Robotics laboratories that teach machines household and plant-care tasks need a robot that works at ordinary furniture. People steer it to record demonstrations, and it then repeats the tasks by itself. We need a dual-arm robot with a vertical lift, on a base that drives in any direction. Both hands must be able to work on one object. Tables and shelves are 600 to 1,000 mm high. The recordings need a close view of each grip and one view over both hands that keeps its framing at every working height.

It works indoors on level floors, among loose soil and dripping water. The arms may be switched on while they lie among objects, so they must know their position without a search movement. The lift must hold its height without power.

| Target | Value |
|---|---|
| Volume | 100 a year |
| Payload | 1.5 kg per arm, over the whole reach |
| Reach, arm root to fingertip | at least 650 mm |
| Hand speed at full reach | at least 1.5 m/s |
| Width of objects gripped | up to 70 mm |
| Lift travel and speed | at least 400 mm, 100 mm/s |
| Driving speed, any direction | at least 0.8 m/s |
| Doorways to pass | 1,000 x 2,000 mm clear |
| Mass | at most 60 kg |
| Stability | stands when tilted 10 degrees, lift up, both loaded arms out |
| Supply | 24 V on board, 2 h at 240 W average |
| Emergency stop | 0.6 to 1.7 m over the floor; one failed contact must not defeat it |
| Cost of parts and assembly | at most 12,000 euros |

---

**What the brief loads**

1. **The worst case is both arms stretched level, each with 1.5 kg.** I estimate 4.6 kg per arm, of which 3.4 kg hangs beyond the shoulder.
   - Shoulder: the empty arm asks about 14.4 N m. The payload adds 14.7 N x 0.742 m = 10.9 N m, so 25.3 N m in all.
   - Lift: beam and mast 6 kg, arms 9.2 kg and payload 3 kg weigh 179 N.

**Two arms on one lift**

2. **Both arms stand on one crossbeam, 500 mm apart, on one column.** A lift per arm would double screw, motor and brake. With 650 mm of reach the hands still meet sqrt(650² - 250²) = 600 mm ahead.

3. **A ball screw raises the beam.** A belt on a pulley that moves it 100 mm a turn would ask 179 x 0.1 / (2π) = 2.8 N m, and so a reducer. The 16 x 10 screw asks 0.32 N m at 90 % efficiency. The 0.6 N m motor gives 339 N. Its 1 N m power-off brake holds the load, which turns the screw with at most 179 x 0.01 / (2π) = 0.28 N m.

4. **The column's core is an aluminium box tube, 100 x 50 x 5.**
   - The stretched arms put about 82 N m on the two 15 mm rails. Blocks 60 mm apart on two rails take 82 / (2 x 0.06) = 0.7 kN each, against 6.4 kN.
   - The tube leans about 2 mrad at the top, some 2 mm at the fingertips.

5. **The overview camera stands on a mast on the beam.** On the fixed column its distance to the hands would change by the whole travel. Each hand carries its own camera.

**An arm that folds and reaches**

6. **Upper arm 264 mm, forearm 245 mm, cranked by 60 mm.** Stretched, the fingertip is 772 mm from the waist axis, so the elbow is still bent at 650 mm. Folded, their centre lines lie 60 mm apart, and the round ends, at most 26 mm in radius, don't touch.

7. **Shoulder and elbow are forks.** One plate is screwed to the drive's output; the other runs on a 6801 bearing behind the drum, 54 mm from the output bearing. Links set side by side would put the forearm more than 31 mm off the upper arm's middle plane, and its weight would twist that arm. The link plates are milled 6061, 4.5 mm thick at the waist.

**One drive, seventeen times**

8. **All arm joints, grippers and wheels share one drum, 48 mm across and 52 mm long, 55 in the grippers.** It holds a frameless motor, planetary reducer, crossed roller bearing, encoder and driver board. The cost aim decides this: 1,700 drives a year share bearing housings, shafts and boards. Only the grippers have a shorter motor.

| Axis | Needs with payload | Gives, rated / peak |
|---|---|---|
| Shoulder | 25.3 N m | 14 / 28 N m |
| Elbow | 13.6 N m, estimated | 14 / 28 N m |
| Wrist pitch | 4.9 N m, estimated | 7 / 14 N m |
| Wrist yaw, hand hanging and swung out | 2.3 N m for the payload, plus the hand | 3 / 7 N m |
| Roll | the load's offset from the axis | 3 / 7 N m |

   - The waist turns about a vertical axis and only accelerates the arm. Its bearing carries 26.4 N m of tilt against a rating of 43.

9. **The large joints have 47.8:1, the small ones 10:1.** 0.33 N m x 47.8 x 0.9 = 14.2 N m. At 180 degrees/s the fingertip moves at π x 0.752 = 2.4 m/s. With 100:1 at the same motor speed it would reach 1.1 m/s, under the target.

10. **The shoulder uses its short-term torque at long reach.** Holding 25.3 N m for ever needs a motor stack of 12 x 25.3 / 14.2 = 21 mm instead of 12. That makes the drum 9 mm longer and the arm heavier, but the payload asks for it: the shoulders must get this motor, longer still by what the brakes that the arm lacks will weigh on it. Its speed at 24 V and the reducer's life under that torque have to be worked out. Thermistors call the arm back before it overheats.

11. **The encoder counts 46 motor turns without power.** The waist uses most: 306 / 360 x 47.8 = 41. No arm joint has to search for its zero.

**Hands**

12. **A pinion between two racks moves both jaws.** They open 80 mm. 0.65 N m / (2 x 8 mm) = 41 N at each pad. With friction of 0.5 that holds 41 N, against a payload of 14.7 N. Pinion and racks are blackened C45; the fingers are printed nylon with rubber pads.

**A base that doesn't tip**

13. **Three omni wheels stand 420 mm from the centre.** Four wheels would need springing to keep all of them on the floor, and a fourth drive. At 350 mm the tipping line comes 35 mm closer; with the centre of mass about 0.52 m high that loses over 3 degrees. The chassis is 4 mm steel with folded rims.

**Power, leads and the stop**

14. **A 25.6 V, 25 Ah battery lies low in the base.**
   - Power and CAN run from plug to plug through each arm, and a clamp takes the pull off each drive's plug.
   - The lift's leads hang in a loop of 37 mm radius, seven times the thickest lead.
   - The stop button's two contacts each drop one of two relays in series. Drives are to brake first and power to go a second later; the power board still needs a delay for this, which no single fault may stretch.

**How it is made at 100 a year**

- Drive housings, caps, flanges and shafts: turned, then drilled or milled. Their seats are round and share few chuckings.
- Links, brackets, carriage and gripper bodies: milled from 6061, with inside corners rounded for the cutter.
- Spine, beam core, uprights and mast: sawn from aluminium profile; only seats and windows are milled.
- Chassis, steel stays and column covers: laser-cut and bent.
- Beam cover and base shell: vacuum-formed ABS, with draft.
- Arm covers, fingers and camera holders: sintered PA12, which needs no moulds.
- Bought: motors, reducers, bearings, guides, ball screw, wheels, cameras, computer, battery.

**Assembly and service**

1. Build and run in each drive.
2. Bolt wheel corners, pillars and cross stay to the chassis.
3. Fit rails, screw, carriage and motor to the spine; bolt it to the chassis.
4. Add electronics, shell, battery and lid.
5. Fit side plates, column head, beam and mast.
6. Build each arm from foot to hand, plugging in on the way; bolt it to the beam and close the column.
7. Test the stop circuit and calibrate.

- Battery, fuses and computer come out through the hatch under the base lid.
- An arm comes off with four M5 screws, a lead clip and two plugs (supply and camera) under the beam.

**Check against the brief**

- Volume: met; no process needs more than 100 a year.
- Payload: not shown for short holds. Without brakes they ask 25.3 of 28 N m, which leaves under a tenth on an estimated arm weight: the arm must be weighed, and the longer shoulder motor sized for it with its brakes. Missed for continuous holding beyond about 500 mm to the fingertip, an estimate; at full stretch even the empty arm asks 14.4 N m, just over the rated 14. Wrist yaw comes close to its rated 3 N m with the hand's own weight, and is to be tested.
- Reach: met, 772 mm.
- Hand speed: 2.4 m/s by rating with the present shoulder motor, to be worked out for the longer one; lifting the payload at full stretch, where only 2.7 N m are left to accelerate it, is to be tested.
- Objects: met, 80 mm opening.
- Lift: met, 450 mm and 120 mm/s; the brake holds it.
- Furniture of 600 to 1,000 mm: met in height, as the shoulders move from 659 to 1,109 mm. The base fits under a table, but at furniture that is closed down to the floor it keeps the waist axes 232 mm away, which shortens the reach.
- Both hands on one object: met, up to 600 mm ahead.
- Driving speed: met by rating, 1 m/s.
- Doorway: met with the arms folded, 868 mm wide and 1,853 mm high with the lift up.
- Mass: estimated at 50 to 56 kg; to be weighed.
- Tilt: estimated at 11 degrees; to be tested.
- Supply: met by the sum, as the battery, fully discharged, still gives 25.6 x 25 x 0.8 / 240 = 2.1 h at 80 % of its capacity; 20 Ah would miss the 2 h once 7 % is gone. To be tested.
- Stop: met, 1,230 mm high, two contacts and two relays.
- Start without a search: met for the arms.
- Views: the framing is met, as the overview camera rises with the arms; whether its field takes in both hands is to be tested, and whether each hand's camera shows its grip clearly from about 100 mm.
- Soil and drips: to be tested. Output bearings are sealed and the lid has no vents, but the drives aren't watertight.
- Cost: not costed; parts and assembly must be priced against the 12,000 euros before release. The common drive, three wheels and printed arm covers serve it.

A risk I don't accept:

- The arms have no holding brakes. If power fails or the stop cuts it, an arm held out falls, the jaws let go and the base can roll. The arms need power-off brakes, the wheels ones too weak to tip the robot, and the jaws a closing spring. Three wrist brakes of only 50 g, some 0.28 m from the elbow, ask 0.15 x 9.81 x 0.28 = 0.4 N m, all that it has to spare: the elbows need longer motors too. Arms are folded before switch-off, and nobody may be under them.

A trade-off I accept:

- The reducer's pins are bonded into the output flange; an endurance run must show that no play grows.

Not yet in the model that follows:

- Holding up its release: the stop's delay, brakes, jaw springs and longer shoulder and elbow motors, with joint torques, mass, tilt and hand speed worked out again.

design.py (build123d, millimetres) builds the pieces and their assembly, and ends with product, the parts list, where each made piece names the folder of its shop programs. Its other words: bodies: what moves as one, the first standing still; joins: how the copies of a body hold; joints: a tree, each at 0 in the pose drawn; flexible: thin and springy; stops: copies that meet at the end of a range; couples: gears, screws, belts and cables; rolls: how it runs on the floor; cables: drawn only; order: each copy with the way it comes from, and how far; show: about six seconds of the product at work; along: threaded on before the wire is fixed; yearly: how many are made in a year; spec: the ratings, loads, sizes and flows of such a product; drives: what moves each axis; tools: tool points with their payload. Part 1 of 5:

FILE: design.py
"""Two six-axis arms with grippers on a crossbeam, a lift column and a three-wheel omnidirectional base."""
import math
from collections import defaultdict
from functools import cache

from build123d import *


# ---- Pose: waist, shoulder, elbow, wrist pitch, wrist yaw, roll (degrees), opening of the jaws
POSE = {"right": (25, 43, 51, 12, 29, 0, 78), "left": (-9, 49, 44, 1, -10, 0, 12)}
LIMITS = {"waist": (-150, 150), "shoulder": (0, 200), "elbow": (0, 180), "pitch": (-90, 90), "yaw": (-85, 85), "roll": (-120, 120)}
STOP_ANGLES = {"waist": (-153, 153), "shoulder": (0, 203), "elbow": (0, 183), "roll": (-123, 123)}  # the folded arm rests on the two at 0
OPENING = 80
LIFT_RANGE = (-220, 230)

# ---- Screws
CLEAR = {2: 2.4, 2.5: 2.9, 3: 3.4, 4: 4.5, 5: 5.5, 6: 6.6, 8: 9}
COUNTERBORE = {2: 4.2, 2.5: 4.8, 3: 6.2, 4: 7.5, 5: 9.5, 6: 11, 8: 14}
PITCH = {2: 0.4, 2.5: 0.45, 3: 0.5, 4: 0.7, 5: 0.8, 6: 1, 8: 1.25}
SUNK_HEAD = 2.24  # ISO 10642: head diameter over thread diameter
LEAD_IN = 0.3

# ---- Joint drive: the housing's face lies on z = 0, the output looks along +z, the plug along +x
DRIVE_D, DRIVE_L = 48, 52
MOUNT_CIRCLE, OUTPUT_CIRCLE = 42, 25
FLANGE_D, FLANGE_Z, FLANGE_BACK, PILOT_D, PILOT_H = 32, 5, -1, 16, 2
ROLLER_BORE, ROLLER_D, ROLLER_Z, ROLLER_BACK, ROLLER_CIRCLE = 20, 36, -1.5, -9.5, 27.7  # crossed roller bearing 20 x 36 x 8
LIP_D, FLANGE_WAY, SHOULDER_D, SEAM_Z, NOSE_BACK = FLANGE_D + 0.3, 33, 25, -7.5, -9.3  # the lip is a gap seal in front of the bearing's own
HOUSING_FRONT = SEAM_Z - 0.2  # the seam stays open, so that its screws clamp outer ring and ring gear at all their tolerances
RING_D, GEAR_BACK, LUG_R, LUG_AT, LUG_BACK = 37.8, -23.5, 2, 19.5, -17.5
# Module and teeth of the ring; for each stage from the output on: teeth of the sun, planets, their pins, their front and back.
# The case-hardened flanks bear 1050 MPa at 14 N m and 1480 at 28 (Inner), and 1430 at 7 N m (Wrist)
GEARS = {"Inner": (0.4, 85, [(19, 4, 5, -11.6, -18.8), (11, 3, 3, -20.2, -23.3)]), "Wrist": (0.3, 108, [(12, 3, 4, -11.6, -16.6)])}
RATIOS = {size: math.prod(1 + ring / stage[0] for stage in stages) for size, (_, ring, stages) in GEARS.items()}
CARRIER_D, CARRIER_FACE, CARRIER_BACK, CARRIER_BOSS, CARRIER_THREAD = 27, -7, -11.4, (8, -4.5), (5, 6.2)
DRIVE_PIN_D, DRIVE_PIN_CIRCLE, DRIVE_PIN_Z, DRIVE_PIN_PLAY = 3, 14, -3, 0.03
JOURNAL_END = CARRIER_FACE + 0.2  # the journal stays off the carrier's hub, so that the screw clamps the inner ring at all their tolerances
DOWELS = {"seam": (3, 8), "block": (4, 10), "waist stop": (4, 12), "stop": (4, 16)}  # ISO 8734
STOP_PLAY, CROSS_PIN, CROSS_PIN_Z = 0.15, (1.5, 16), -31
WALL_BACK, WINDING_ROOM, BEARING_HUB = -25.3, 41, 16
STATOR_D, STATOR_BORE, STATOR_Z, STACK, SHORT_STACK, END_TURN, SLOTS = 43, 27, -28, 12, 5, 2.5, 12
ROTOR_BORE, ROTOR_COLLAR, AIR_GAP, SUN_STEM, SUN_SEAT = 17, (19, -29), 0.4, 4, -33
MR128, B6801, B6000, B6001 = (8, 12, 3.5, 9.2), (12, 21, 5, 14.9), (10, 26, 8, 15.1), (12, 28, 8, 17.1)  # bore, outside, width, inner ring
FRONT_BEARING_Z, REAR_BEARING_Z, SHAFT_FRONT, SHAFT_END, END_FLOAT = -27.8, -44, -24, -43.5, 0.1
MAGNET_D, MAGNET_H, MAGNET_Z = 6, 2, -44
CAP_BORE, END_PLATE_Z, END_PLATE_BACK, TONGUE_W, HOUSING_BACK = 44.4, -43, -44.5, 12, -50
BOARD_D, BOARD_T, BOARD_Z, BOARD_SCREW_AT, BOARD_SEAT_X = 36.4, 1.2, -46, 15.5, -11
GAP_PAD, GAP_PAD_X = (5, 12, 1.5), -8.3
TERMINAL_AT, TERMINAL_SLOT, TERMINALS = 15.8, 4, {154: 0.8, 166: 1.2, 180: 1.2, 194: 1.2, 206: 0.8}  # angle and diameter: thermistor, three phases, thermistor
CAP_ROOM, CAP_FLOOR, CAP_SCREW_Z = 37.4, -50.2, -47.2
SOCKET_W, SOCKET_H, SOCKET_X = 14, 3.6, (12, 22)
LEG_X, LEGS, LEG_ROOM, SOLDER_PLAY = 14.5, {4.6: 1.6, 0.8: 1.6, -2.8: 0.7, -5.2: 0.7}, (10, 16.8), 0.2  # place across the board and diameter: 24 V, ground, CAN
WINDOW_X, WINDOW_W, WINDOW_FLOOR, LEG_ROOM_R = 9.8, SOCKET_W + 0.4, -51, 2.1
PLUG_X, PLUG_H, PLUG_Z, BOOT, BOOT_X = (24.2, 30), 6, -47.8, (10.4, 5.6), 34
CLAMP_Z, CLAMP_T, CLAMP_WALL, CLAMP_PLAY, CLAMP_ANGLE, CLAMP_EAR = (-51.1, -43.4), 3, 1.5, 0.15, 30, 3.8
# Leads: an arm's from plug to plug 2 x 0.75 mm2 and a CAN pair, its supply 2 x 1 mm2 and a CAN pair; both bear 10 A
ARM_LEAD, SUPPLY_LEAD, USB_LEAD, SIGNAL_LEAD, LEAD_PITCH = 4.5, 5, 5, 2.5, 4.8
SPIGOT_D, SPIGOT_H = 22, 4
WAIST_FLANGE_D, WAIST_FLANGE_Z, WAIST_CIRCLE = 66, (-38.5, -33.5), 57
GRIPPER_CAP_L = 55
SEAT_DEPTH, SEAT_PLATE, PLAY, PRESS, SLIP = 0.5, 4, 0.04, 0.01, 0.01
DRIVE_PIN_SEAT = round(DRIVE_PIN_D + DRIVE_PIN_PLAY, 2)  # room for all four pins of the carrier to go in at once
B6801_SEAT, B6001_SEAT = (round(size[1] - PRESS, 2) for size in (B6801, B6001))  # journals are k5, drawn at the bearing's bore
B6000_SEAT = B6000[1] + 2 * SLIP  # this ring floats, as the steel screw and the aluminium spine grow unlike

# ---- Arm: x forward, y to the left, z up in each link's own frame
ARM_SPACING = 500
FOOT_L, FOOT_W, FOOT_H, FOOT_R, FOOT_BEVEL = 226, 72, 16, 30, 7
PLINTH_L, PLINTH_W, PLINTH_H, PLINTH_R = 212, 60, 3.6, 24
FOOT_SCREW, FOOT_CABLE_Y, FOOT_CABLE_HOLE, CABLE_HOLE = (19, 84), 94, 17, 9  # plugs pass the bush in the foot
WAIST_Z = 40
SHOULDER_X, SHOULDER_Z, BRACKET_T, BRACKET_SKIRT, BRACKET_FRONT = 20, 33, 6, 4.5, 30
BRACKET_HEEL, BRACKET_ROOT_R = 12, 2  # how far the shoulder drive's ear reaches behind the waist axis, and the radius at its root
UPPER_ARM, FOREARM, CRANK = 264, 245, 60
EYE_R, WAIST_DEPTH, WAIST_WIDTH, PLATE_T, PLATE_EDGE = 26, 32, 36, 4.5, 1.2
INNER_Y = DRIVE_L / 2 + SEAT_PLATE  # outer face of the plates that hold a drive
OUTER_Y = DRIVE_L / 2 + FLANGE_Z  # inner face of the plates that it turns
FORK_T, CHEEK_T, CHEEK_TOP, CHEEK_R = 5, 6, 83, 13
UPPER_BENDS, FOREARM_BENDS = (27, 98, 172, 234), (24, 90, 152, 214)
UPPER_SPACERS, FOREARM_SPACERS = (108, 162), (100, 142)
UPPER_BLEND, FOREARM_BLEND, UPPER_ROOT_R, ROOT_R, ROOT_CIRCLE = 220, 300, 24, 22, 27
SPACER_L, SPACER_H, SPACER_SCREW, COVER_SCREW, SPACER_GROOVE = 20, 22, 6, 5.5, (5, 13.5)
COVER_T, COVER_GAP, COVER_CLEAR, COVER_CLOSE, COVER_PAD = 2.4, 0.3, 35, 25, (62, 28, 26, 21)
COVER_RIB = (8, 2.5, 4)  # place, thickness, clear height
COVER_START, COVER_NOTCH = 58, (44, 16)  # room for the leads behind the shoulder and at the tips
TIE_HOLES = [(200, -4.5), (200, 4.5), (189, 0), (84, 0), (86, -10), (86, 10)]
TIE_AT, TIE_D = (18, 31), 10
BAND_X, BAND_W, BAND_T, BAND_HEAD, CAMERA_LEAD = 80, 4.8, 1.2, (5, 7), 3  # cable tie 4.8 x 200
WRIST_X, ROLL_X, YAW_Z, HUB_R = 70, 30, 30, 19
WRIST_ARM_X = (26, 44)
SHELF_T, SHELF_BLEND, SHELF_ROOT_R = 7, 5.5, 3  # the yaw drive's shelf, and the radii behind and under it
WRIST_PLUGS = -60  # the yaw drive's plug looks back and those of roll and gripper down, where their leads clear the pitch drum

# ---- Gripper: x from the roll face toward the tips
BAR_W, BAR_H, BAR_RIM, BAR_R = 106, 57, 1.5, 5
BAR_X = GRIPPER_CAP_L + SEAT_PLATE
BAR_POCKET, BAR_POCKET_AT = (23, 39, 3), (38.5, -6.5)  # beside the rails, to spare the shoulder
JAW_RAIL_Z, JAW_RAIL, JAW_RAIL_SCREWS, SLIDER_Y = 18, (-22.5, 49.5), (-16.5, 13.5, 43.5), -6
RACK_X, RACK_T, RACK_Y, RACK_TOP, RACK_BAR = BAR_X + 8, 6, (-46, 16), 27, 14
MODULE, TEETH, BACKLASH, PINION_Z, PINION_NECK = 0.8, 20, 0.08, (12.5, 18), 13.6
PITCH_R = MODULE * TEETH / 2
FINGER_X, FINGER_TIP, FINGER_H, FINGER_W, FINGER_NOSE, FINGER_BAR, FINGER_TAB, FINGER_NECK = RACK_X + RACK_T, 136, 50, 14, 4.5, 5.5, 6, 10
FINGER_SCREWS, PAD_T, PAD_X = (5.5, 12.5), 2, (82, 134)
CAMERA_W, CAMERA_T, CAMERA_R, CAMERA_HOLES = 36, 20, 5, 20
CAMERA_AT, CAMERA_TILT, CAMERA_TAB, HOLDER_W, HOLDER_T = (51, 88), 35, (30, 44), 36, 3

# ---- Beam and mast
BEAM_Z, BEAM_L, BEAM_W, BEAM_H, BEAM_R, BEAM_EDGE, BEAM_WALL, DRAFT = 800, 812, 116, 66, 36, 20, 3, 3
BEAM_SCREW_X, BEAM_SCREW_Z = 304, 772
CORE_L, CORE_W, CORE_H, CORE_WALL, CORE_R = 740, 80, 40, 4, 5.5
CORE_Z = BEAM_Z - BEAM_WALL - CORE_H / 2
CORE_WINDOW, CORE_CABLE_X, CORE_CABLE_HOLE, ARM_SOCKET_X, SOCKET_EAR = (72, 56), 130, 18, 52, (11.5, 2.6)
HUB, HUB_Y, HUB_PORT_PITCH, HUB_SCREW = (80, 40, 14), 72, 16, (30, 62)
SADDLE_W, SADDLE_BACK, SADDLE_Z, SADDLE_NOTCH = 89, 100, (752, 797), 150
HUMP_W, HUMP_TOP_W, HUMP_H, HUMP_Y, HUMP_WALL, HUMP_SCREW = 174, 140, 27, (8, 110), 2.5, (50, 26)
UPRIGHT_X, UPRIGHT_Y, UPRIGHT_W, UPRIGHT_D, UPRIGHT_GROOVE = 26, 78, 15, 20, (4, 1.5)
YOKE_Z, YOKE_Y, YOKE_CROWN = (1179, 1219), (42, 105), 14
MAST_W, MAST_Y, MAST_TOP, MAST_SLOT, MAST_LIP, MAST_ROOM, MAST_CORE = 35, 87.5, 1620, 8, 2.2, 16.5, 14
MAST_FRONT = MAST_Y - MAST_W / 2
CORNER, CORNER_T, CORNER_H, CORNER_SCREW_Z = 28, 4, 38, 24
HEAD_SCREW_Z, SCENE_AT, SCENE_TILT = 1523, (48, 1566), 68
WASHERS = {2.5: (2.7, 6, 0.5), 4: (4.3, 9, 0.8), 6: (6.4, 12, 1.6)}  # ISO 7089
STANDOFF_L, PEG_D, PEG_L = 12, 6.8, 10
AERIAL_AT, AERIAL_L, AERIAL_LEAN = (-26, 52), 34, 16

# ---- Column
COLUMN_W, COLUMN_Y, COLUMN_Z, COLUMN_T, COLUMN_BEND, COLUMN_GAP = 112, (112, 237.5), (180, 1166), 1.5, 1.5, 101.6
HEAD_TOP, HEAD_R, HEAD_EDGE, HEAD_WALL = 1289, 26, 4, 2.5
HEAD_SCREWS = [(x, z) for x in (-36, -16, 16, 36) for z in (1171, 1180)]
APRON_W, APRON_Z, APRON_T = 104, (1128, 1186), 3
STRIP_W, STRIP_Z, STRIP_T = 85, (COLUMN_Z[0], 1081), 3
GUARD_W, GUARD_Z, GUARD_T = 64, (1083, 1127), 2  # clear
SPINE_W, SPINE_D, SPINE_WALL, SPINE_R, SPINE_Y, SPINE_TOP = 100, 50, 5, 5, 186, 1200
SPINE_BACK = SPINE_Y + SPINE_D
RAIL_Y, LAND_Z = SPINE_Y + 1, (440, 1060)  # the milled face that rails, blocks and motor bracket share; a land stays between the rails
RAIL_W, RAIL_X, RAIL_Z, RAIL_PITCH, BLOCK_H, BLOCK_HOLES, BLOCK_Z = 15, 28, (460, 1060), 40, 16, 25, (735, 795)
SCREW_Y, SCREW_Z, SCREW_D, SCREW_LEAD = 150, (426, 1066), 16, 10
NUT_D, NUT_L, NUT_FLANGE, NUT_CIRCLE = 28, 57, (48, 40, 10), 38
CARRIAGE_Z, CARRIAGE_T, CARRIAGE_FRONT, CARRIAGE_LEDGE = (670, 825), 10, 126, 25
CARRIAGE_BACK = RAIL_Y - BLOCK_H
SIDE_T, GLIDE, GLIDE_STUD, GLIDE_AT = 5, (19, 4.5), (5, 5), (127, 775)
DUCT_AT, DUCT_ANGLE, DUCT_W, DUCT_RIM, DUCT_Y, DUCT_COVER_T = (137, 644), 45, 20, 8, (100, 125), 0.5
INNER_W = COLUMN_W - 2 * COLUMN_T - 0.4  # thrust block and cover stay back the covers at this width
COVER_STAY, COVER_STAY_Z = 10, 196
IDLE_W, IDLE_H, IDLE_ARMS, BRACKET_W, THRUST_Z = 44, 20, (86, 156), 98, (1064, 1079)
BEARINGS_TOP = SCREW_Z[1] + 2 * B6001[2]  # the upper bearing stands proud of the thrust block, and centres the motor bracket
BUMPER_D, BUMPER_H, BUMPER_PLATE, BUMPER_STUD, BUMPER_AT = 20, 20, 2, 18, (32, 166)
MOTOR_Z, MOTOR_W, MOTOR_PILOT, MOTOR_HOLES, MOTOR_L, BRAKE_L = 1140, 57, 38.1, 47.1, 84, 50
COUPLING_D, COUPLING_Z, COUPLING_WINDOW = 29, (1097, 1108, 1119, 1130), (36, 1092, 1132)
FLAG_Z = sum(BLOCK_Z) / 2
SENSOR_Z = (FLAG_Z + LIFT_RANGE[0] - 4, FLAG_Z + LIFT_RANGE[1] + 4)  # the flag's edge trips each as the range ends, before the buffers
SWITCH_SIZE = (12, 26, 9)
LOOP_X, LOOP_Y, LOOP_Z, LOOP_BOTTOM, LOOP_STANDOFF, CLIP_TAB = -33, 133, 392, 200, 20, 78
CLIP_D, CLIP_W, CLIP_T, CLIP_LINER, CLIP_SCREW, _ = LOOP_CLIP = 12, 12, 0.8, 1.5, 14, 20  # P-clip 12 x 12, M5
_, LEAD_CLIP_W, LEAD_CLIP_T, _, LEAD_CLIP_SCREW, _ = LEAD_CLIP = 4.4, 9, 1, 0, 7.5, 11.5  # P-clip 4.4 x 9, M3
CLIP_AXIS = CLIP_D / 2 + CLIP_LINER + CLIP_T
STOP_Z, HEAD_VENT = 1230, (34, 24, 3)  # the stop button is at hand height, on the back of the head
COLUMN_SEAM, COVER_SCREWS = 0.6, [(35, sum(COLUMN_Z) / 2 + z) for z in (-477, -160, 160, 477)]

# ---- Base, wide enough to stand at 10 degrees with the lift up and both loaded arms out
BASE_Y, CHASSIS_Z, CHASSIS_T, CHASSIS_SIDES, CHASSIS_RIM = 70, 42, 4, (394, 240), 44
WHEEL_D, WHEEL_W, WHEEL_AT, WHEEL_ANGLES, ROLLERS, ROLLER_R = 152, 40, 420, (90, 210, 330), 8, 9.5
MOUNT_W, MOUNT_T, MOUNT_SCREW = 66, 22, 27
SHELL_SIDES, SHELL_Z, SHELL_R, SHELL_EDGE, SHELL_WALL, SHELL_DRAFT = (466, 302), (32, 172), 60, 22, 3, 3
HATCH_W, HATCH_Y, HATCH_R, LID_LAP, LID_T = 470, (-102, 144), 20, 22, 3  # what seeps in under the lid drips beside board and computer
LID_PILLARS = [(way * x, y) for way in (-1, 1) for x, y in ((150, HATCH_Y[0] - LID_LAP / 2), (170, HATCH_Y[1] + LID_LAP / 2))]
VENT_D, VENT_PITCH, VENT_COUNT, VENT_Z = 7, 12, 20, (126, 138)
STAY_Y, STAY_TOP, STAY_KNEE, STAY_T, STAY_FLANGE, STAY_EDGE, STAY_BOLTS = (146, 370), 150, 68, 4, 42, 14, (90, 135)
CROSS_L, CROSS_Y, CROSS_H, CROSS_BOLTS = 440, (108, 144), 45, (26, 78, 142, 206)
BATTERY, BATTERY_Y, STRAP_W, STRAP_T, STRAP_FOOT, FOAM_T, FOAM_ROOM = (130, 190, 115), 0, 50, 2, 22, 6, 4
COMPUTER, COMPUTER_AT = (100, 110, 52), (148, 20)
CONVERTER, CONVERTER_AT = (46, 56, 24), (122, 205)
POWER_BOARD, POWER_AT, POWER_HOLES, POWER_RISE = (130, 140, 2), (-160, 20), (120, 130), 10
POWER_PORTS = {"battery": (35, 60), "stop": (-46, 64), "CAN": (-59, -10), "converter": (50, 44), "hub": (50, 30), "right arm": (50, 6), "left arm": (50, -8), "lift": (50, -22),
               "rear wheel": (50, -36), "left wheel": (41, -56), "right wheel": (15, -56)}
CAN_PITCH, CAN_PLUGS = 10, ["computer", "lift", "rear wheel", "left wheel", "right wheel"]
SWITCH_AT, CHARGE_AT = (-105, 220), (-105, 250)
REAR_PILLARS, PILLAR_D = [(x, 330) for x in (-30, 30)], 12
PILLARS = LID_PILLARS + REAR_PILLARS


# ======== Features that many pieces share

def facing(origin, normal, x_dir=None):
    """A place whose z axis looks along normal."""
    return Plane(origin, x_dir=x_dir or ((0, 1, 0) if abs(normal[0]) > 0.9 else (1, 0, 0)), z_dir=normal).location


def circle_of(diameter, count, start=0, z=0):
    return [Rot(0, 0, start + 360 * k / count) * Pos(diameter / 2, 0, z) for k in range(count)]


def on(place, spots):
    return [place * spot for spot in spots]


def across(y):
    """The plane of side views: x and z as they are, at y, extruding toward -y."""
    return Plane.XZ.offset(-y)


def polygon(points):
    return Face(Wire.make_polygon([Vector(*p) for p in points]))


def turn(profile, mode=Mode.ADD):
    """Revolves (diameter, z) corners about z."""
    revolve(Plane.XZ * polygon([(d / 2, z) for d, z in profile]), Axis.Z, mode=mode)


def block(x0, x1, y0, y1, z0, z1, mode=Mode.ADD):
    with Locations(((x0 + x1) / 2, (y0 + y1) / 2, (z0 + z1) / 2)):
        Box(abs(x1 - x0), abs(y1 - y0), abs(z1 - z0), mode=mode)


def drill(places, d, depth, blind=False, sunk=0, bore=None):
    """Holes down each place's -z: plain, with the drill's point, countersunk to a diameter, or counterbored (diameter, depth)."""
    mouth = [(sunk / 2, 0), (d / 2, (d - sunk) / 2)] if sunk else [(bore[0] / 2, 0), (bore[0] / 2, -bore[1]), (d / 2, -bore[1])] if bore else [(d / 2, 0)]
    cutter = Solid.revolve(Plane.XZ * polygon([(0, 0), *mouth, (d / 2, -depth), (0, -depth - 0.18 * d * blind)]), 360, Axis.Z)
    with Locations(*places):
        add(cutter, mode=Mode.SUBTRACT)


def countersink(places, m, depth):
    drill(places, CLEAR[m], depth, sunk=SUNK_HEAD * m)


def counterbore(places, m, depth, sink):
    drill(places, CLEAR[m], depth, bore=(COUNTERBORE[m], sink))


def tap(places, m, depth):
    """Blind threads of that full depth; the drill goes three pitches further."""
    drill(places, m - PITCH[m], depth + 3 * PITCH[m], blind=True)
    drill(places, m, depth)


def ream(places, d, depth):
    """Blind holes for dowels; the drill goes 1 further."""
    drill(places, round(d) - 0.2, depth + 1, blind=True)
    drill(places, d, depth)


def tight(d):
    """The reamed hole that a dowel is pressed into."""
    return round(d - 2 * PRESS, 2)


def free(d):
    """The reamed hole that slips onto it."""
    return round(d + 2 * SLIP, 2)


def down(places, depth):
    return [place * Pos(0, 0, -depth) for place in places]


def flipped(places):
    return [place * Rot(180, 0, 0) for place in places]


def ogee(a, b):
    """Two arcs that lead from one level to another."""
    middle = ((a[0] + b[0]) / 2, (a[1] + b[1]) / 2)
    return [Edge.make_tangent_arc(a, (1, 0), middle), Edge.make_tangent_arc(b, (-1, 0), middle)]


def eye(centre, r, a, b):
    """A round eye with straight flanks down to the corners a and b; a lies clockwise of b as seen from the eye."""
    touch = []
    for corner, way in ((a, -1), (b, 1)):
        to = Vector(*corner) - Vector(*centre)
        touch.append(Vector(*centre) + to.normalized().rotate(Axis.Z, way * math.degrees(math.acos(r / to.length))) * r)
    crown = Vector(*centre) - (Vector(*a) + Vector(*b) - Vector(*centre) * 2).normalized() * r
    return Face(Wire([Edge.make_line(touch[0], a), Edge.make_line(a, b), Edge.make_line(b, touch[1]), Edge.make_three_point_arc(touch[1], crown, touch[0])]))


MOUNT_HOLES = circle_of(MOUNT_CIRCLE, 6, 30)
OUTPUT_HOLES = circle_of(OUTPUT_CIRCLE, 6, 0, FLANGE_Z)
HOUSING_SCREWS = circle_of(MOUNT_CIRCLE, 6, 15)
SEAM_DOWELS = circle_of(MOUNT_CIRCLE + 1, 2, 105, HOUSING_FRONT)
STOP_PIN = Pos(-MOUNT_CIRCLE / 2, 0, 0)
LUGS = circle_of(2 * LUG_AT, 2, 45) + circle_of(2 * LUG_AT, 2, 165)
DRIVE_PINS = circle_of(DRIVE_PIN_CIRCLE, 4, 45, CARRIER_FACE)
TERMINAL_PINS = [Rot(0, 0, angle) * Pos(TERMINAL_AT, 0, 0) for angle in TERMINALS]
CAP_SCREWS = [spot * Rot(0, 90, 0) for spot in circle_of(DRIVE_D, 3, 60, CAP_SCREW_Z)]
CLAMP_SCREWS = [Rot(0, 0, way * CLAMP_ANGLE) * Pos(DRIVE_D / 2, 0, CAP_SCREW_Z) * Rot(0, 90, 0) for way in (-1, 1)]
BOARD_SCREWS = flipped(circle_of(2 * BOARD_SCREW_AT, 2, 90, BOARD_Z))
WAIST_SCREWS = flipped(circle_of(WAIST_CIRCLE, 4, 45, WAIST_FLANGE_Z[0]))


def drive_seat(place, bore=FLANGE_WAY, holes=MOUNT_HOLES, plate=SEAT_PLATE, stop=False, recess=SEAT_DEPTH):
    """Where a drive's housing is screwed on: a centring recess, the way for its flange, countersunk holes; stop: a hole that backs its stop pin."""
    drill(flipped([place * Pos(0, 0, -recess)]), bore, plate + recess, bore=(DRIVE_D + 0.1, recess))
    countersink(on(place * Pos(0, 0, plate), holes), 3, plate)
    if stop:
        drill([place * Pos(0, 0, plate) * STOP_PIN], DOWELS["stop"][0] + 0.05, plate)


def output_seat(place, plate):
    """Where a link is screwed onto a drive's flange: a bore for the pilot, countersunk holes."""
    drill([place * Pos(0, 0, FLANGE_Z + plate)], PILOT_D, plate)
    countersink(on(place * Pos(0, 0, plate), OUTPUT_HOLES), 3, plate)


# ======== Joint drive

C = 2 * LEAD_IN  # what a lead-in chamfer takes off a diameter

BEARING_HOUSING = [(LIP_D, 0), (DRIVE_D - C, 0), (DRIVE_D, -LEAD_IN), (DRIVE_D, SEAM_Z + LEAD_IN), (DRIVE_D - C, SEAM_Z), (RING_D - PLAY, SEAM_Z), (RING_D - PLAY, NOSE_BACK),
                   (ROLLER_D + C, NOSE_BACK), (ROLLER_D + SLIP, NOSE_BACK + LEAD_IN), (ROLLER_D + SLIP, ROLLER_Z), (LIP_D, ROLLER_Z)]


def make_bearing_housing():
    """Its spigot centres it on the motor housing, and two dowels carry the torque across the seam."""
    with BuildPart() as housing:
        turn(BEARING_HOUSING)
        drill(MOUNT_HOLES, 3, -SEAM_Z)
        counterbore(HOUSING_SCREWS, 2.5, -SEAM_Z, 3)
        drill(down(SEAM_DOWELS, HOUSING_FRONT), free(DOWELS["seam"][0]), -SEAM_Z)
        drill([STOP_PIN], free(DOWELS["stop"][0]), -SEAM_Z)
    return housing.part


BEARING_SEAT, BEARING_LIP = MR128[1] - PRESS, MR128[1] - 1
SEAM_DOWEL_DEPTH = 4.5


def motor_housing_profile(flange=False):
    low, high = WAIST_FLANGE_Z
    collar = [(DRIVE_D, high), (WAIST_FLANGE_D, high), (WAIST_FLANGE_D, low), (DRIVE_D, low)] if flange else []
    return [(RING_D + C, HOUSING_FRONT), (DRIVE_D - C, HOUSING_FRONT), (DRIVE_D, HOUSING_FRONT - LEAD_IN), *collar, (DRIVE_D, HOUSING_BACK + LEAD_IN), (DRIVE_D - C, HOUSING_BACK),
            (CAP_BORE + C, HOUSING_BACK), (CAP_BORE, HOUSING_BACK + LEAD_IN), (CAP_BORE, END_PLATE_Z), (STATOR_D + 0.05, END_PLATE_Z), (STATOR_D + 0.05, STATOR_Z),
            (WINDING_ROOM, STATOR_Z), (WINDING_ROOM, FRONT_BEARING_Z), (MR128[1] + C, FRONT_BEARING_Z), (BEARING_SEAT, FRONT_BEARING_Z + LEAD_IN), (BEARING_SEAT, FRONT_BEARING_Z + MR128[2]),
            (BEARING_LIP, FRONT_BEARING_Z + MR128[2]), (BEARING_LIP, GEAR_BACK), (RING_D, GEAR_BACK), (RING_D, HOUSING_FRONT - LEAD_IN)]


def make_motor_housing(flange=False):
    with BuildPart() as housing:
        turn(motor_housing_profile(flange))
        turn([(BEARING_HUB, FRONT_BEARING_Z), (WINDING_ROOM, FRONT_BEARING_Z), (WINDING_ROOM, WALL_BACK), (BEARING_HUB, WALL_BACK)], Mode.SUBTRACT)  # room for the end turns
        with BuildSketch(Plane.XY.offset(HOUSING_FRONT)):  # notches for the ring gear's lugs
            with Locations(*LUGS):
                with Locations((-1.5, 0)):
                    SlotCenterToCenter(3, 2 * LUG_R + 0.06)
        extrude(amount=LUG_BACK - HOUSING_FRONT, mode=Mode.SUBTRACT)
        tap(down(HOUSING_SCREWS, -HOUSING_FRONT), 2.5, 6.5)
        ream(SEAM_DOWELS, free(DOWELS["seam"][0]), SEAM_DOWEL_DEPTH)
        drill(CAP_SCREWS + CLAMP_SCREWS, CLEAR[2.5], 2.5)
        socket_window(BOARD_Z - 0.7, HOUSING_BACK)
        block(0, DRIVE_D, -TONGUE_W / 2 - 0.05, TONGUE_W / 2 + 0.05, END_PLATE_BACK + 0.1, HOUSING_BACK, Mode.SUBTRACT)  # clocks the end plate
        if flange:
            drill(WAIST_SCREWS, CLEAR[4], WAIST_FLANGE_Z[1] - WAIST_FLANGE_Z[0])
    return housing.part


def make_waist_housing():
    return make_motor_housing(flange=True)


# Both rings of the roller bearing are slipped on and clamped: the outer one by the ring gear, the inner one by the carrier.
# The central M5 is tightened to 3 N m, in the waist to 6
BOSS_ROOM = (CARRIER_BOSS[0] + 0.5, CARRIER_BOSS[1] + 0.5)
JOURNAL = [(ROLLER_BORE - SLIP, ROLLER_Z), (ROLLER_BORE - SLIP, JOURNAL_END + LEAD_IN), (ROLLER_BORE - C, JOURNAL_END), (BOSS_ROOM[0], JOURNAL_END), BOSS_ROOM, (CLEAR[5], BOSS_ROOM[1])]
OUTPUT_FLANGE = [(CLEAR[5], 0), (COUNTERBORE[5], 0), (COUNTERBORE[5], FLANGE_Z + PILOT_H), (PILOT_D - PLAY - C, FLANGE_Z + PILOT_H), (PILOT_D - PLAY, FLANGE_Z + PILOT_H - LEAD_IN),
                 (PILOT_D - PLAY, FLANGE_Z), (FLANGE_D - C, FLANGE_Z), (FLANGE_D, FLANGE_Z - LEAD_IN), (FLANGE_D, FLANGE_BACK), (SHOULDER_D, FLANGE_BACK), (SHOULDER_D, ROLLER_Z), *JOURNAL]
PINION_SEAT, PINION_COLLAR = 6, (23, -0.3)
PINION_BLANK = [(CLEAR[5], PINION_SEAT), (COUNTERBORE[5], PINION_SEAT), (COUNTERBORE[5], PINION_Z[1]), (2 * (PITCH_R + MODULE), PINION_Z[1]), (2 * (PITCH_R + MODULE), PINION_Z[0]),
                (PINION_NECK, PINION_Z[0]), (PINION_NECK, PINION_COLLAR[1]), PINION_COLLAR, (PINION_COLLAR[0], ROLLER_Z), *JOURNAL]


def drive_pin_holes(d):
    """For the four pins of the reducer's carrier."""
    ream(flipped(DRIVE_PINS), d, DRIVE_PIN_Z + 0.5 - CARRIER_FACE)


def make_output_flange():
    with BuildPart() as flange:
        turn(OUTPUT_FLANGE)
        drive_pin_holes(DRIVE_PIN_SEAT)  # slipped into the bare holes and set with high-strength anaerobic retainer, they pass the torque without play
        drill(OUTPUT_HOLES, 3, FLANGE_Z - ROLLER_Z)
    return flange.part


def tooth_gap():
    """One gap of the involute pinion, between the teeth on +x and the next."""
    base, root, tip = PITCH_R * math.cos(math.radians(20)), PITCH_R - 1.25 * MODULE, PITCH_R + MODULE + 0.1
    involute = lambda r: math.tan(math.acos(base / r)) - math.acos(base / r)
    half = lambda r: (math.pi * MODULE / 2 - BACKLASH) / (2 * PITCH_R) + involute(PITCH_R) - involute(r)
    at = lambda r, a: Vector(r * math.cos(a), r * math.sin(a))
    radii, step = [base + (tip - base) * (k / 5) ** 1.5 for k in range(6)], 2 * math.pi / TEETH
    one, other = [at(r, half(r)) for r in radii], [at(r, step - half(r)) for r in radii]
    floor = [at(root, half(base)), at(root, step - half(base))]
    return Face(Wire([Edge.make_spline(one), Edge.make_line(one[-1], other[-1]), Edge.make_spline(other), Edge.make_line(other[0], floor[1]), Edge.make_line(*floor), Edge.make_line(floor[0], one[0])]))


def make_pinion_shaft():
    with BuildPart() as shaft:
        turn(PINION_BLANK)
        drive_pin_holes(free(DRIVE_PIN_D))
        with BuildSketch(Plane.XY.offset(PINION_Z[0])):
            with PolarLocations(0, TEETH):
                add(tooth_gap())
        extrude(amount=PINION_Z[1] - PINION_Z[0], dir=(0, 0, 1), mode=Mode.SUBTRACT)
    return shaft.part


ROTOR_SEAT, SEAT_END = ROTOR_BORE - 0.03, STATOR_Z - STACK + 0.5
ROTOR_SHAFT = [(0, SUN_SEAT - 1.7), (SUN_STEM - 0.2, SUN_SEAT - 1), (SUN_STEM - 0.2, SUN_SEAT), (SUN_STEM, SUN_SEAT), (SUN_STEM, SHAFT_FRONT), (MR128[0] - C, SHAFT_FRONT), (MR128[0], SHAFT_FRONT - LEAD_IN),
               (MR128[0], FRONT_BEARING_Z), (MR128[3], FRONT_BEARING_Z), (MR128[3], STATOR_Z - 0.2), (ROTOR_COLLAR[0], STATOR_Z - 0.2), ROTOR_COLLAR, (ROTOR_SEAT, ROTOR_COLLAR[1]),
               (ROTOR_SEAT, SEAT_END + LEAD_IN), (ROTOR_SEAT - C, SEAT_END), (MR128[3], SEAT_END), (MR128[3], REAR_BEARING_Z + MR128[2]), (MR128[0], REAR_BEARING_Z + MR128[2]),
               (MR128[0], SHAFT_END + LEAD_IN), (MR128[0] - C, SHAFT_END), (MAGNET_D + 0.05, SHAFT_END), (MAGNET_D + 0.05, MAGNET_Z + MAGNET_H), (0, MAGNET_Z + MAGNET_H)]


def cross_hole():
    drill([facing((ROTOR_BORE / 2, 0, CROSS_PIN_Z), (1, 0, 0))], CROSS_PIN[0] + 0.05, ROTOR_BORE)


def make_rotor_shaft():
    """Aluminium, so that it leaves the encoder magnet's field alone. The sun is slipped in, bonded and pinned, and so doesn't swell the journal."""
    with BuildPart() as shaft:
        turn(ROTOR_SHAFT)
        cross_hole()
    return shaft.part


HUB_FRONT, BEARING_FLOOR, CHIP_ROOM = REAR_BEARING_Z + MR128[2], REAR_BEARING_Z - END_FLOAT, (26, -44.9)
END_PLATE = [(MR128[1] + C, HUB_FRONT), (BEARING_HUB, HUB_FRONT), (BEARING_HUB, END_PLATE_Z), (CAP_BORE - PLAY - C, END_PLATE_Z), (CAP_BORE - PLAY, END_PLATE_Z - LEAD_IN),
             (CAP_BORE - PLAY, END_PLATE_BACK), (DRIVE_D - 0.2, END_PLATE_BACK), (DRIVE_D - 0.2, BOARD_Z), (CHIP_ROOM[0], BOARD_Z), CHIP_ROOM, (BEARING_LIP, CHIP_ROOM[1]),
             (BEARING_LIP, BEARING_FLOOR), (BEARING_SEAT, BEARING_FLOOR), (BEARING_SEAT, HUB_FRONT - LEAD_IN)]


def terminal_arc():
    return Edge.make_three_point_arc(*(pin.position for pin in TERMINAL_PINS[::2]))


def make_end_plate():
    """The cap holds it in and its tongue clocks it; its slot clocks the stator while that is bonded."""
    with BuildPart() as plate:
        turn(END_PLATE)
        with BuildSketch(mode=Mode.PRIVATE) as seat:  # the board's seat and the tongue
            Circle(BOARD_D / 2)
            Rectangle(DRIVE_D, TONGUE_W, align=(Align.MIN, Align.CENTER))
            fillet(seat.vertices().filter_by_position(Axis.X, 1, BOARD_D / 2).filter_by(lambda v: abs(v.Y) > 1), 2.1)
            with Locations((BOARD_SEAT_X, 0)):
                Rectangle(DRIVE_D, DRIVE_D, align=(Align.MAX, Align.CENTER), mode=Mode.SUBTRACT)
        with BuildSketch(Plane.XY.offset(BOARD_Z)):
            Circle(DRIVE_D / 2)
            add(seat.sketch, mode=Mode.SUBTRACT)
        extrude(amount=END_PLATE_BACK - BOARD_Z, mode=Mode.SUBTRACT)
        with BuildSketch(Plane.XY.offset(BOARD_Z)):
            SlotArc(terminal_arc(), TERMINAL_SLOT)
        extrude(amount=END_PLATE_Z - BOARD_Z, dir=(0, 0, 1), mode=Mode.SUBTRACT)
        with BuildSketch(Plane.XY.offset(BOARD_Z)):  # room for the socket's soldered legs
            with Locations((sum(LEG_ROOM) / 2, 0)):
                RectangleRounded(LEG_ROOM[1] - LEG_ROOM[0], WINDOW_W, LEG_ROOM_R)
        extrude(amount=END_PLATE_BACK - BOARD_Z, mode=Mode.SUBTRACT)
        drill(BOARD_SCREWS, 2, END_PLATE_Z - BOARD_Z)
    return plate.part


def make_gap_pad():
    """Leads the bridge's heat from the board's back into the end plate, which squeezes it by a quarter."""
    with BuildPart() as pad:
        Box(*GAP_PAD, align=(Align.CENTER, Align.CENTER, Align.MAX))
    return pad.part


def cap_profile(kind):
    """rear: flat; pitch: with a spigot for the link's plate; idler: with a stub for the bearing too; gripper: thick, to screw onto a flange."""
    back, spigot = -(GRIPPER_CAP_L if kind == "gripper" else DRIVE_L), -DRIVE_L - SPIGOT_H
    stub = -DRIVE_L - FLANGE_Z
    centre = {"rear": [(0, back), (0, CAP_FLOOR)], "gripper": [(PILOT_D + C, back), (PILOT_D, back + LEAD_IN), (PILOT_D, back + 3), (0, back + 3), (0, CAP_FLOOR)],
              "pitch": [(SPIGOT_D - PLAY, back), (SPIGOT_D - PLAY, spigot + LEAD_IN), (SPIGOT_D - PLAY - C, spigot), (0, spigot), (0, CAP_FLOOR)],
              "idler": [(SPIGOT_D - PLAY, back), (SPIGOT_D - PLAY, spigot + LEAD_IN), (SPIGOT_D - PLAY - C, spigot), (14, spigot), (14, stub), (B6801[0], stub),
                        (B6801[0], stub - B6801[2] + LEAD_IN), (B6801[0] - C, stub - B6801[2]), (0, stub - B6801[2]), (0, CAP_FLOOR)]}[kind]
    rim = [(DRIVE_D, back)] if kind == "gripper" else [(DRIVE_D, back + 0.6), (DRIVE_D - 1.2, back)]
    return [(CAP_ROOM, CAP_FLOOR), (CAP_ROOM, END_PLATE_BACK), (CAP_BORE - PLAY - C, END_PLATE_BACK), (CAP_BORE - PLAY, END_PLATE_BACK - LEAD_IN), (CAP_BORE - PLAY, HOUSING_BACK),
            (DRIVE_D, HOUSING_BACK), *rim, *centre]


GRIPPER_CAP_SCREWS = circle_of(OUTPUT_CIRCLE, 3, 60, CAP_FLOOR)


def socket_window(top, bottom):
    with BuildSketch(Plane.XY.offset(top)) as window:
        with Locations((WINDOW_X + 10, 0)):
            RectangleRounded(20, WINDOW_W, 2.1)
    extrude(window.sketch, bottom - top, mode=Mode.SUBTRACT)


def make_cap(kind):
    with BuildPart() as cap:
        turn(cap_profile(kind))
        socket_window(END_PLATE_BACK, WINDOW_FLOOR)  # the floor stays shut; plug and clamp close the side
        drill(CAP_SCREWS + CLAMP_SCREWS, 2.5, 6)
        if kind == "gripper":
            countersink(GRIPPER_CAP_SCREWS, 3, GRIPPER_CAP_L + CAP_FLOOR)
            stop_track("roll", GRIPPER_DRIVE.inverse())
    return cap.part


def make_rear_cap():
    return make_cap("rear")


def make_pitch_cap():
    return make_cap("pitch")


def make_idler_cap():
    return make_cap("idler")


def make_gripper_cap():
    return make_cap("gripper")


def make_driver_board():
    with BuildPart() as board:
        Cylinder(BOARD_D / 2, BOARD_T, align=(Align.CENTER, Align.CENTER, Align.MIN))
        drill(circle_of(2 * BOARD_SCREW_AT, 2, 90, BOARD_T), 2.2, BOARD_T)
        for pin, d in zip(TERMINAL_PINS, TERMINALS.values()):  # the motor's pins and the socket's legs are soldered in plated holes
            drill([Pos(0, 0, BOARD_T) * pin], d + SOLDER_PLAY, BOARD_T)
        for y, d in LEGS.items():
            drill([Pos(LEG_X, y, BOARD_T)], d + SOLDER_PLAY, BOARD_T)
    return board.part


def make_ring(bore, outside, z0, z1):
    with BuildPart() as ring:
        turn([(bore, z0), (outside, z0), (outside, z1), (bore, z1)])
        chamfer(ring.edges().filter_by(GeomType.CIRCLE), 0.2)
    return ring.part


def make_dowel(d, length):
    with BuildPart() as dowel:
        Cylinder(d / 2, length, align=(Align.CENTER, Align.CENTER, Align.MIN))
        chamfer(dowel.edges().filter_by(GeomType.CIRCLE), 0.1 * d)
    return dowel.part


def make_magnet():
    with BuildPart() as magnet:
        Cylinder(MAGNET_D / 2, MAGNET_H, align=(Align.CENTER, Align.CENTER, Align.MIN))
    return magnet.part


def make_ball_ring(size, outer):
    """One ring of a ball bearing; balls and shields are drawn as part of the outer one"""
    bore, outside, width, inner = size
    return make_ring(inner + 0.2, outside, 0, width) if outer else make_ring(bore, inner, 0, width)


def make_roller_ring(outer):
    middle, track = (ROLLER_Z + ROLLER_BACK) / 2, 2.1
    with BuildPart() as ring:
        if outer:
            d = ROLLER_CIRCLE + 0.5
            turn([(d, ROLLER_Z), (ROLLER_D, ROLLER_Z), (ROLLER_D, ROLLER_BACK), (d, ROLLER_BACK), (d, middle - track), (d + 2 * track, middle), (d, middle + track)])
            for z in (ROLLER_Z - 0.8, ROLLER_BACK + 0.3):  # its two rubber lips rub on the inner ring, but are drawn just clear
                turn([(d - 0.9, z), (d, z), (d, z + 0.5), (d - 0.9, z + 0.5)])
        else:  # the row of rollers is the ridge on this ring
            d = ROLLER_CIRCLE - 0.5
            turn([(ROLLER_BORE, ROLLER_Z), (d, ROLLER_Z), (d, middle + track), (ROLLER_CIRCLE, middle + track), (ROLLER_CIRCLE + 2 * track, middle), (ROLLER_CIRCLE, middle - track), (d, middle - track), (d, ROLLER_BACK), (ROLLER_BORE, ROLLER_BACK)])
        chamfer(ring.edges().filter_by(GeomType.CIRCLE).group_by(SortBy.RADIUS)[-outer], LEAD_IN)
    return ring.part


def make_ring_gear(size):
    """Its teeth are drawn as their pitch circle"""
    module, ring, stages = GEARS[size]
    outside, pitch, end = RING_D - 2 * SLIP, module * ring, stages[-1][-1] - 0.2
    bore = [(pitch, GEAR_BACK)] if size == "Inner" else [(pitch, end), (RING_D - 3, end), (RING_D - 3, GEAR_BACK)]
    with BuildPart() as gear:
        turn([(outside - C, GEAR_BACK), (outside, GEAR_BACK + LEAD_IN), (outside, ROLLER_BACK), (pitch, ROLLER_BACK), *bore])
        with BuildSketch(Plane.XY.offset(ROLLER_BACK)):
            with Locations(*LUGS):
                with Locations((-1.5, 0)):
                    SlotCenterToCenter(3, 2 * LUG_R)
            Circle(RING_D / 2 - 1, mode=Mode.SUBTRACT)
        extrude(amount=LUG_BACK + 0.2 - ROLLER_BACK)
    return gear.part


def make_carrier(size):
    """Output carrier with a hub in the bearing's bore and four driving pins; its planets and the first stage turn in it, but are drawn fast, at their pitch circles"""
    module, ring, stages = GEARS[size]
    hub = ROLLER_BORE - SLIP
    with BuildPart() as carrier:
        turn([(0, CARRIER_BOSS[1]), CARRIER_BOSS, (CARRIER_BOSS[0], CARRIER_FACE), (hub - C, CARRIER_FACE), (hub, CARRIER_FACE - LEAD_IN), (hub, ROLLER_BACK),
              (CARRIER_D, ROLLER_BACK), (CARRIER_D, CARRIER_BACK), (0, CARRIER_BACK)])
        with Locations(*down(DRIVE_PINS, 1)):
            add(make_dowel(DRIVE_PIN_D, DRIVE_PIN_Z - CARRIER_FACE + 1))
        for sun, planets, pin, front, back in stages:
            for top, d in ((front + 0.2, pin), (front, module * (ring - sun) / 2 - 0.3)):
                with BuildSketch(Plane.XY.offset(top)):
                    with PolarLocations(module * (ring + sun) / 4, planets):
                        Circle(d / 2)
                extrude(amount=back - top)
        if size == "Inner":  # the first stage's carrier with the second sun
            (sun, _, _, front, back), plate = stages[0], stages[1][3] + 0.2
            turn([(0, CARRIER_BACK), (2, CARRIER_BACK), (2, front), (module * sun, front), (module * sun, back - 0.2), (SHOULDER_D, back - 0.2), (SHOULDER_D, plate), (0, plate)])
        drill([Pos(0, 0, CARRIER_BOSS[1])], *CARRIER_THREAD)
    return carrier.part

def make_sun(size):
    module, _, stages = GEARS[size]
    teeth, _, _, front, back = stages[-1]
    stem, end = SUN_STEM - 2 * SLIP, SUN_SEAT + 0.2
    with BuildPart() as sun:
        turn([(0, front), (module * teeth, front), (module * teeth, back - 0.2), (SUN_STEM + 2, back - 0.2), (SUN_STEM + 2, SHAFT_FRONT), (stem, SHAFT_FRONT), (stem, end + LEAD_IN), (stem - C, end), (0, end)])
        cross_hole()
    return sun.part


def make_stator(stack):
    with BuildPart() as core:
        add(make_ring(STATOR_BORE, STATOR_D, STATOR_Z - stack, STATOR_Z))
        add(make_windings(stack), mode=Mode.SUBTRACT)
    return core.part


@cache
def make_windings(stack):
    """With a thermistor in them, and a potted block whose five pins are soldered into the board."""
    inside, outside, back = STATOR_BORE + 2, STATOR_D - 3.5, STATOR_Z - stack
    with BuildPart() as windings:
        turn([(inside, STATOR_Z), (outside, STATOR_Z), (outside, STATOR_Z + END_TURN), (inside, STATOR_Z + END_TURN)])
        turn([(inside, back), (outside, back), (outside, back - END_TURN), (inside, back - END_TURN)])
        with BuildSketch(Plane.XY.offset(back)):
            with PolarLocations((inside + outside) / 4, SLOTS):
                Rectangle(4.4, 4.6)
        extrude(amount=stack)
        with BuildSketch(Plane.XY.offset(back - END_TURN)):
            SlotArc(terminal_arc(), TERMINAL_SLOT - 0.2)
        extrude(amount=back - END_TURN - BOARD_Z - 0.3, dir=(0, 0, -1))
        for pin, d in zip(TERMINAL_PINS, TERMINALS.values()):
            with Locations(Pos(0, 0, BOARD_Z + 0.3) * pin):
                Cylinder(d / 2, BOARD_T + 1.3, align=(Align.CENTER, Align.CENTER, Align.MAX))
    return windings.part


def make_rotor(stack):
    outside, back = STATOR_BORE - 2 * AIR_GAP, STATOR_Z - stack
    with BuildPart() as rotor:
        add(make_ring(ROTOR_BORE, outside, back, STATOR_Z))
        drill([Pos(0, 0, STATOR_Z)], ROTOR_COLLAR[0] + 0.2, STATOR_Z - ROTOR_COLLAR[1])
    return rotor.part


def make_socket():
    """Keyed four-pole socket, 24 V and CAN; the corner that is filled is its key."""
    top = BOARD_Z - BOARD_T
    with BuildPart() as socket:
        block(*SOCKET_X, -SOCKET_W / 2, SOCKET_W / 2, top, top - SOCKET_H)
        add(make_plug(), mode=Mode.SUBTRACT)
        for y, d in LEGS.items():  # the board lies face down
            with Locations((LEG_X, -y, top)):
                Cylinder(d / 2, BOARD_T + 0.5, align=(Align.CENTER, Align.CENTER, Align.MIN))
    return socket.part


@cache
def make_plug():
    """Moulded onto the jackets of the lead that comes and the lead that goes on, with a soft boot: a pull on them doesn't reach the contacts."""
    top, half = BOARD_Z - BOARD_T, SOCKET_W / 2
    with BuildPart() as plug:
        with BuildSketch(Plane.YZ.offset(SOCKET_X[1])):
            Polygon((0.7 - half, top - 0.6), (half - 1.7, top - 0.6), (half - 0.7, top - 1.6), (half - 0.7, top - 3), (0.7 - half, top - 3), align=None)
        extrude(amount=6, dir=(-1, 0, 0))
        block(SOCKET_X[1], PLUG_X[0], -half, half, top, top - SOCKET_H)
        block(*PLUG_X, -half, half, PLUG_Z - PLUG_H / 2, PLUG_Z + PLUG_H / 2)
        with BuildSketch(Plane.YZ.offset(PLUG_X[1])):
            with Locations((0, PLUG_Z)):
                SlotOverall(*BOOT)
        extrude(amount=BOOT_X - PLUG_X[1])
    return plug.part


def make_plug_clamp():
    """Is laid over the leads and screwed to the drive: it locks the plug in, takes its loads to the housing, and covers the window."""
    (low, high), seat = CLAMP_Z, DRIVE_D / 2 + CLAMP_T
    half, end = SOCKET_W / 2 + CLAMP_PLAY, PLUG_X[1] + CLAMP_PLAY
    with BuildPart() as clamp:
        with BuildSketch(Plane.XY.offset(low)):
            Rectangle(end + CLAMP_WALL, 2 * (half + CLAMP_WALL), align=(Align.MIN, Align.CENTER))
            for way in (-1, 1):  # an ear with a flat for each screw
                with Locations(Rot(0, 0, way * CLAMP_ANGLE) * Pos(0, way * CLAMP_EAR)):
                    Rectangle(seat, 3 * CLAMP_EAR, align=(Align.MIN, Align.MAX if way > 0 else Align.MIN))
            Circle(DRIVE_D / 2, mode=Mode.SUBTRACT)
        extrude(amount=high - low)
        block(0, end, -half, half, low, PLUG_Z + PLUG_H / 2 + CLAMP_PLAY, Mode.SUBTRACT)
        block(0, BOOT_X, -BOOT[0] / 2 - CLAMP_PLAY, BOOT[0] / 2 + CLAMP_PLAY, low, PLUG_Z + BOOT[1] / 2 + CLAMP_PLAY, Mode.SUBTRACT)
        drill(down(CLAMP_SCREWS, -CLAMP_T), CLEAR[2.5], CLAMP_T + 1)
    return clamp.part


# ======== Arm

# Where each drive sits in the link that holds its housing
WAIST_DRIVE = facing((0, 0, WAIST_Z), (0, 0, 1), (0, 1, 0))
SHOULDER_DRIVE = facing((SHOULDER_X, -DRIVE_L / 2, SHOULDER_Z), (0, -1, 0), (-1, 0, 0))
ELBOW_DRIVE = facing((UPPER_ARM, -DRIVE_L / 2, 0), (0, -1, 0), (-1, 0, 0))
PITCH_DRIVE = facing((FOREARM, DRIVE_L / 2, 0), (0, 1, 0), (-1, 0, 0))
YAW_DRIVE = facing((WRIST_X, 0, YAW_Z + FLANGE_Z), (0, 0, -1), (0, 1, 0)) * Rot(0, 0, WRIST_PLUGS)
ROLL_DRIVE = facing((ROLL_X - FLANGE_Z, 0, 0), (1, 0, 0)) * Rot(0, 0, WRIST_PLUGS)
GRIPPER_DRIVE = facing((GRIPPER_CAP_L, 0, 0), (1, 0, 0)) * Rot(0, 0, WRIST_PLUGS)
# Where its flange sits in the link that it turns
WAIST_OUTPUT = Pos(0, 0, -FLANGE_Z)
FORK_OUTPUT = facing((0, -DRIVE_L / 2, 0), (0, -1, 0))
PITCH_OUTPUT = facing((0, DRIVE_L / 2, 0), (0, 1, 0))
YAW_OUTPUT = facing((0, 0, YAW_Z + FLANGE_Z), (0, 0, -1), (0, 1, 0))
ROLL_OUTPUT = facing((-FLANGE_Z, 0, 0), (1, 0, 0))
IDLER = facing((0, OUTER_Y, 0), (0, 1, 0))
# Where a link stands in the one before it, at an angle of its joint
TURNS = {"waist": lambda angle: Pos(0, 0, WAIST_Z + FLANGE_Z) * Rot(0, 0, angle),
         "shoulder": lambda angle: Pos(SHOULDER_X, 0, SHOULDER_Z) * Rot(0, angle - 180, 0),
         "elbow": lambda angle: Pos(UPPER_ARM, 0, 0) * Rot(0, 180 - angle, 0),
         "roll": lambda angle: Pos(ROLL_X, 0, 0) * Rot(angle, 0, 0)}
STOPS = {"waist": (WAIST_DRIVE, WAIST_OUTPUT, "waist stop"), "shoulder": (SHOULDER_DRIVE, FORK_OUTPUT, "stop"), "elbow": (ELBOW_DRIVE, FORK_OUTPUT, "stop"), "roll": (ROLL_DRIVE, ROLL_OUTPUT, "stop")}


def stop_path(axis, frame=Location()):
    """The arc that the stop pin of a drive runs on, in the link that it turns, on the floor of its track."""
    (seat, _, pin), (low, high) = STOPS[axis], STOP_ANGLES[axis]
    play, tip = math.degrees(2 * STOP_PLAY / MOUNT_CIRCLE), Pos(0, 0, HOUSING_FRONT + DOWELS[pin][1] + 0.3)
    return Edge.make_three_point_arc(*((frame * TURNS[axis](angle).inverse() * seat * STOP_PIN * tip).position for angle in (low + play, (low + high) / 2, high - play)))


def stop_track(axis, frame=Location()):
    _, output, pin = STOPS[axis]
    path, (d, length) = stop_path(axis, frame), DOWELS[pin]
    floor = Plane(path.arc_center, z_dir=Plane(frame * output).z_dir)
    with BuildSketch(floor) as track:
        SlotArc(floor.to_local_coords(path), d + 2 * STOP_PLAY)
    extrude(track.sketch, HOUSING_FRONT + length + 0.3, dir=-floor.z_dir, mode=Mode.SUBTRACT)


FOOT_SCREWS = [facing((x * FOOT_SCREW[0], y * FOOT_SCREW[1], -PLINTH_H), (0, 0, -1)) for x in (-1, 1) for y in (-1, 1)]


def make_foot():
    flange_top = WAIST_Z + WAIST_FLANGE_Z[1]
    with BuildPart() as foot:
        with BuildSketch():
            RectangleRounded(FOOT_W, FOOT_L, FOOT_R)
        extrude(amount=FOOT_H)
        chamfer(foot.edges().group_by(Axis.Z)[-1], FOOT_BEVEL)
        with BuildSketch():  # stands on the core through a window of the cover
            RectangleRounded(PLINTH_W, PLINTH_L, PLINTH_R)
        extrude(amount=-PLINTH_H)
        drill([facing((0, 0, -PLINTH_H), (0, 0, -1))], DRIVE_D + 0.1, FOOT_H + PLINTH_H, bore=(WAIST_FLANGE_D + 1, flange_top + PLINTH_H))
        with BuildSketch(Plane.XY.offset(-PLINTH_H)):
            with Locations((0, -56), (0, 56)):
                RectangleRounded(PLINTH_W - 12, 38, 9)
        extrude(amount=FOOT_H + PLINTH_H - 4, mode=Mode.SUBTRACT)
        tap(down(on(WAIST_DRIVE, WAIST_SCREWS), WAIST_FLANGE_Z[1] - WAIST_FLANGE_Z[0]), 4, 6.2)
        tap(FOOT_SCREWS, 5, 11)
        drill([Pos(0, FOOT_CABLE_Y, FOOT_H)], FOOT_CABLE_HOLE, FOOT_H + PLINTH_H)
    return foot.part


EAR_SCREWS = [facing((x, INNER_Y, 2.5), (0, 1, 0)) for x in (9, 23)]


def shoulder_eye():
    with BuildSketch() as outline:
        add(eye((SHOULDER_X, SHOULDER_Z), EYE_R, (0, BRACKET_T), (BRACKET_FRONT, BRACKET_T)))
        with Locations((BRACKET_FRONT / 2, (BRACKET_T - BRACKET_SKIRT) / 2)):
            Rectangle(BRACKET_FRONT, BRACKET_T + BRACKET_SKIRT)
        fillet(outline.vertices().filter_by_position(Axis.Y, BRACKET_T - 0.1, BRACKET_T + 0.1), 6)
    return outline.sketch


def make_shoulder_bracket():
    """A base on the waist drive and an ear for the shoulder drive, whose torque comes down through a heel and a rounded root."""
    wall, top = SEAT_DEPTH - DRIVE_L / 2, BRACKET_T + BRACKET_ROOT_R
    with BuildPart() as bracket:
        with BuildSketch(Plane.XY.offset(-BRACKET_SKIRT)):
            Circle(DRIVE_D / 2)
            for corner, way in ((Vector(0, DRIVE_L / 2), 1), (Vector(-BRACKET_HEEL, wall + BRACKET_ROOT_R), -1)):  # tangents from the hub to the ears
                lean = way * math.degrees(math.acos(DRIVE_D / 2 / corner.length))
                add(polygon([(0, 0), corner, corner.normalized().rotate(Axis.Z, lean) * DRIVE_D / 2][::way]))
            with Locations((0, -INNER_Y)):
                Rectangle(BRACKET_FRONT, INNER_Y + DRIVE_L / 2, align=Align.MIN)
                Rectangle(BRACKET_HEEL, INNER_Y, align=(Align.MAX, Align.MIN))
        extrude(amount=top + BRACKET_SKIRT)
        with BuildSketch(Plane.YZ):
            with Locations((wall, BRACKET_T)):
                RectangleRounded(2 * INNER_Y, SHOULDER_Z, BRACKET_ROOT_R, align=Align.MIN)
        extrude(amount=DRIVE_D, both=True, mode=Mode.SUBTRACT)
        with BuildSketch(across(wall)):
            add(shoulder_eye())
            add(eye((SHOULDER_X, SHOULDER_Z), EYE_R, (-BRACKET_HEEL, top), (BRACKET_FRONT, BRACKET_T)))
        extrude(amount=SEAT_PLATE + SEAT_DEPTH, dir=(0, -1, 0))
        drill([facing((0, 0, -BRACKET_SKIRT), (0, 0, -1))], FLANGE_WAY, BRACKET_SKIRT)
        output_seat(WAIST_OUTPUT, BRACKET_T)
        stop_track("waist")
        drive_seat(SHOULDER_DRIVE, stop=True)
        tap(down(EAR_SCREWS, SEAT_PLATE), 3, 7)
    return bracket.part


def make_shoulder_ear():
    with BuildPart() as ear:
        extrude(across(INNER_Y) * shoulder_eye(), SEAT_PLATE, dir=(0, -1, 0))
        drill([facing((SHOULDER_X, INNER_Y, SHOULDER_Z), (0, 1, 0))], SPIGOT_D, SEAT_PLATE)
        countersink(EAR_SCREWS, 3, SEAT_PLATE)
    return ear.part


# length, root radius, blend radius, bends, spacers, inner and outer face at the root
LINKS = {"upper": (UPPER_ARM, UPPER_ROOT_R, UPPER_BLEND, UPPER_BENDS, UPPER_SPACERS, OUTER_Y, OUTER_Y + CHEEK_T),
         "fore": (FOREARM, ROOT_R, FOREARM_BLEND, FOREARM_BENDS, FOREARM_SPACERS, DRIVE_L / 2 - SEAT_DEPTH, OUTER_Y)}
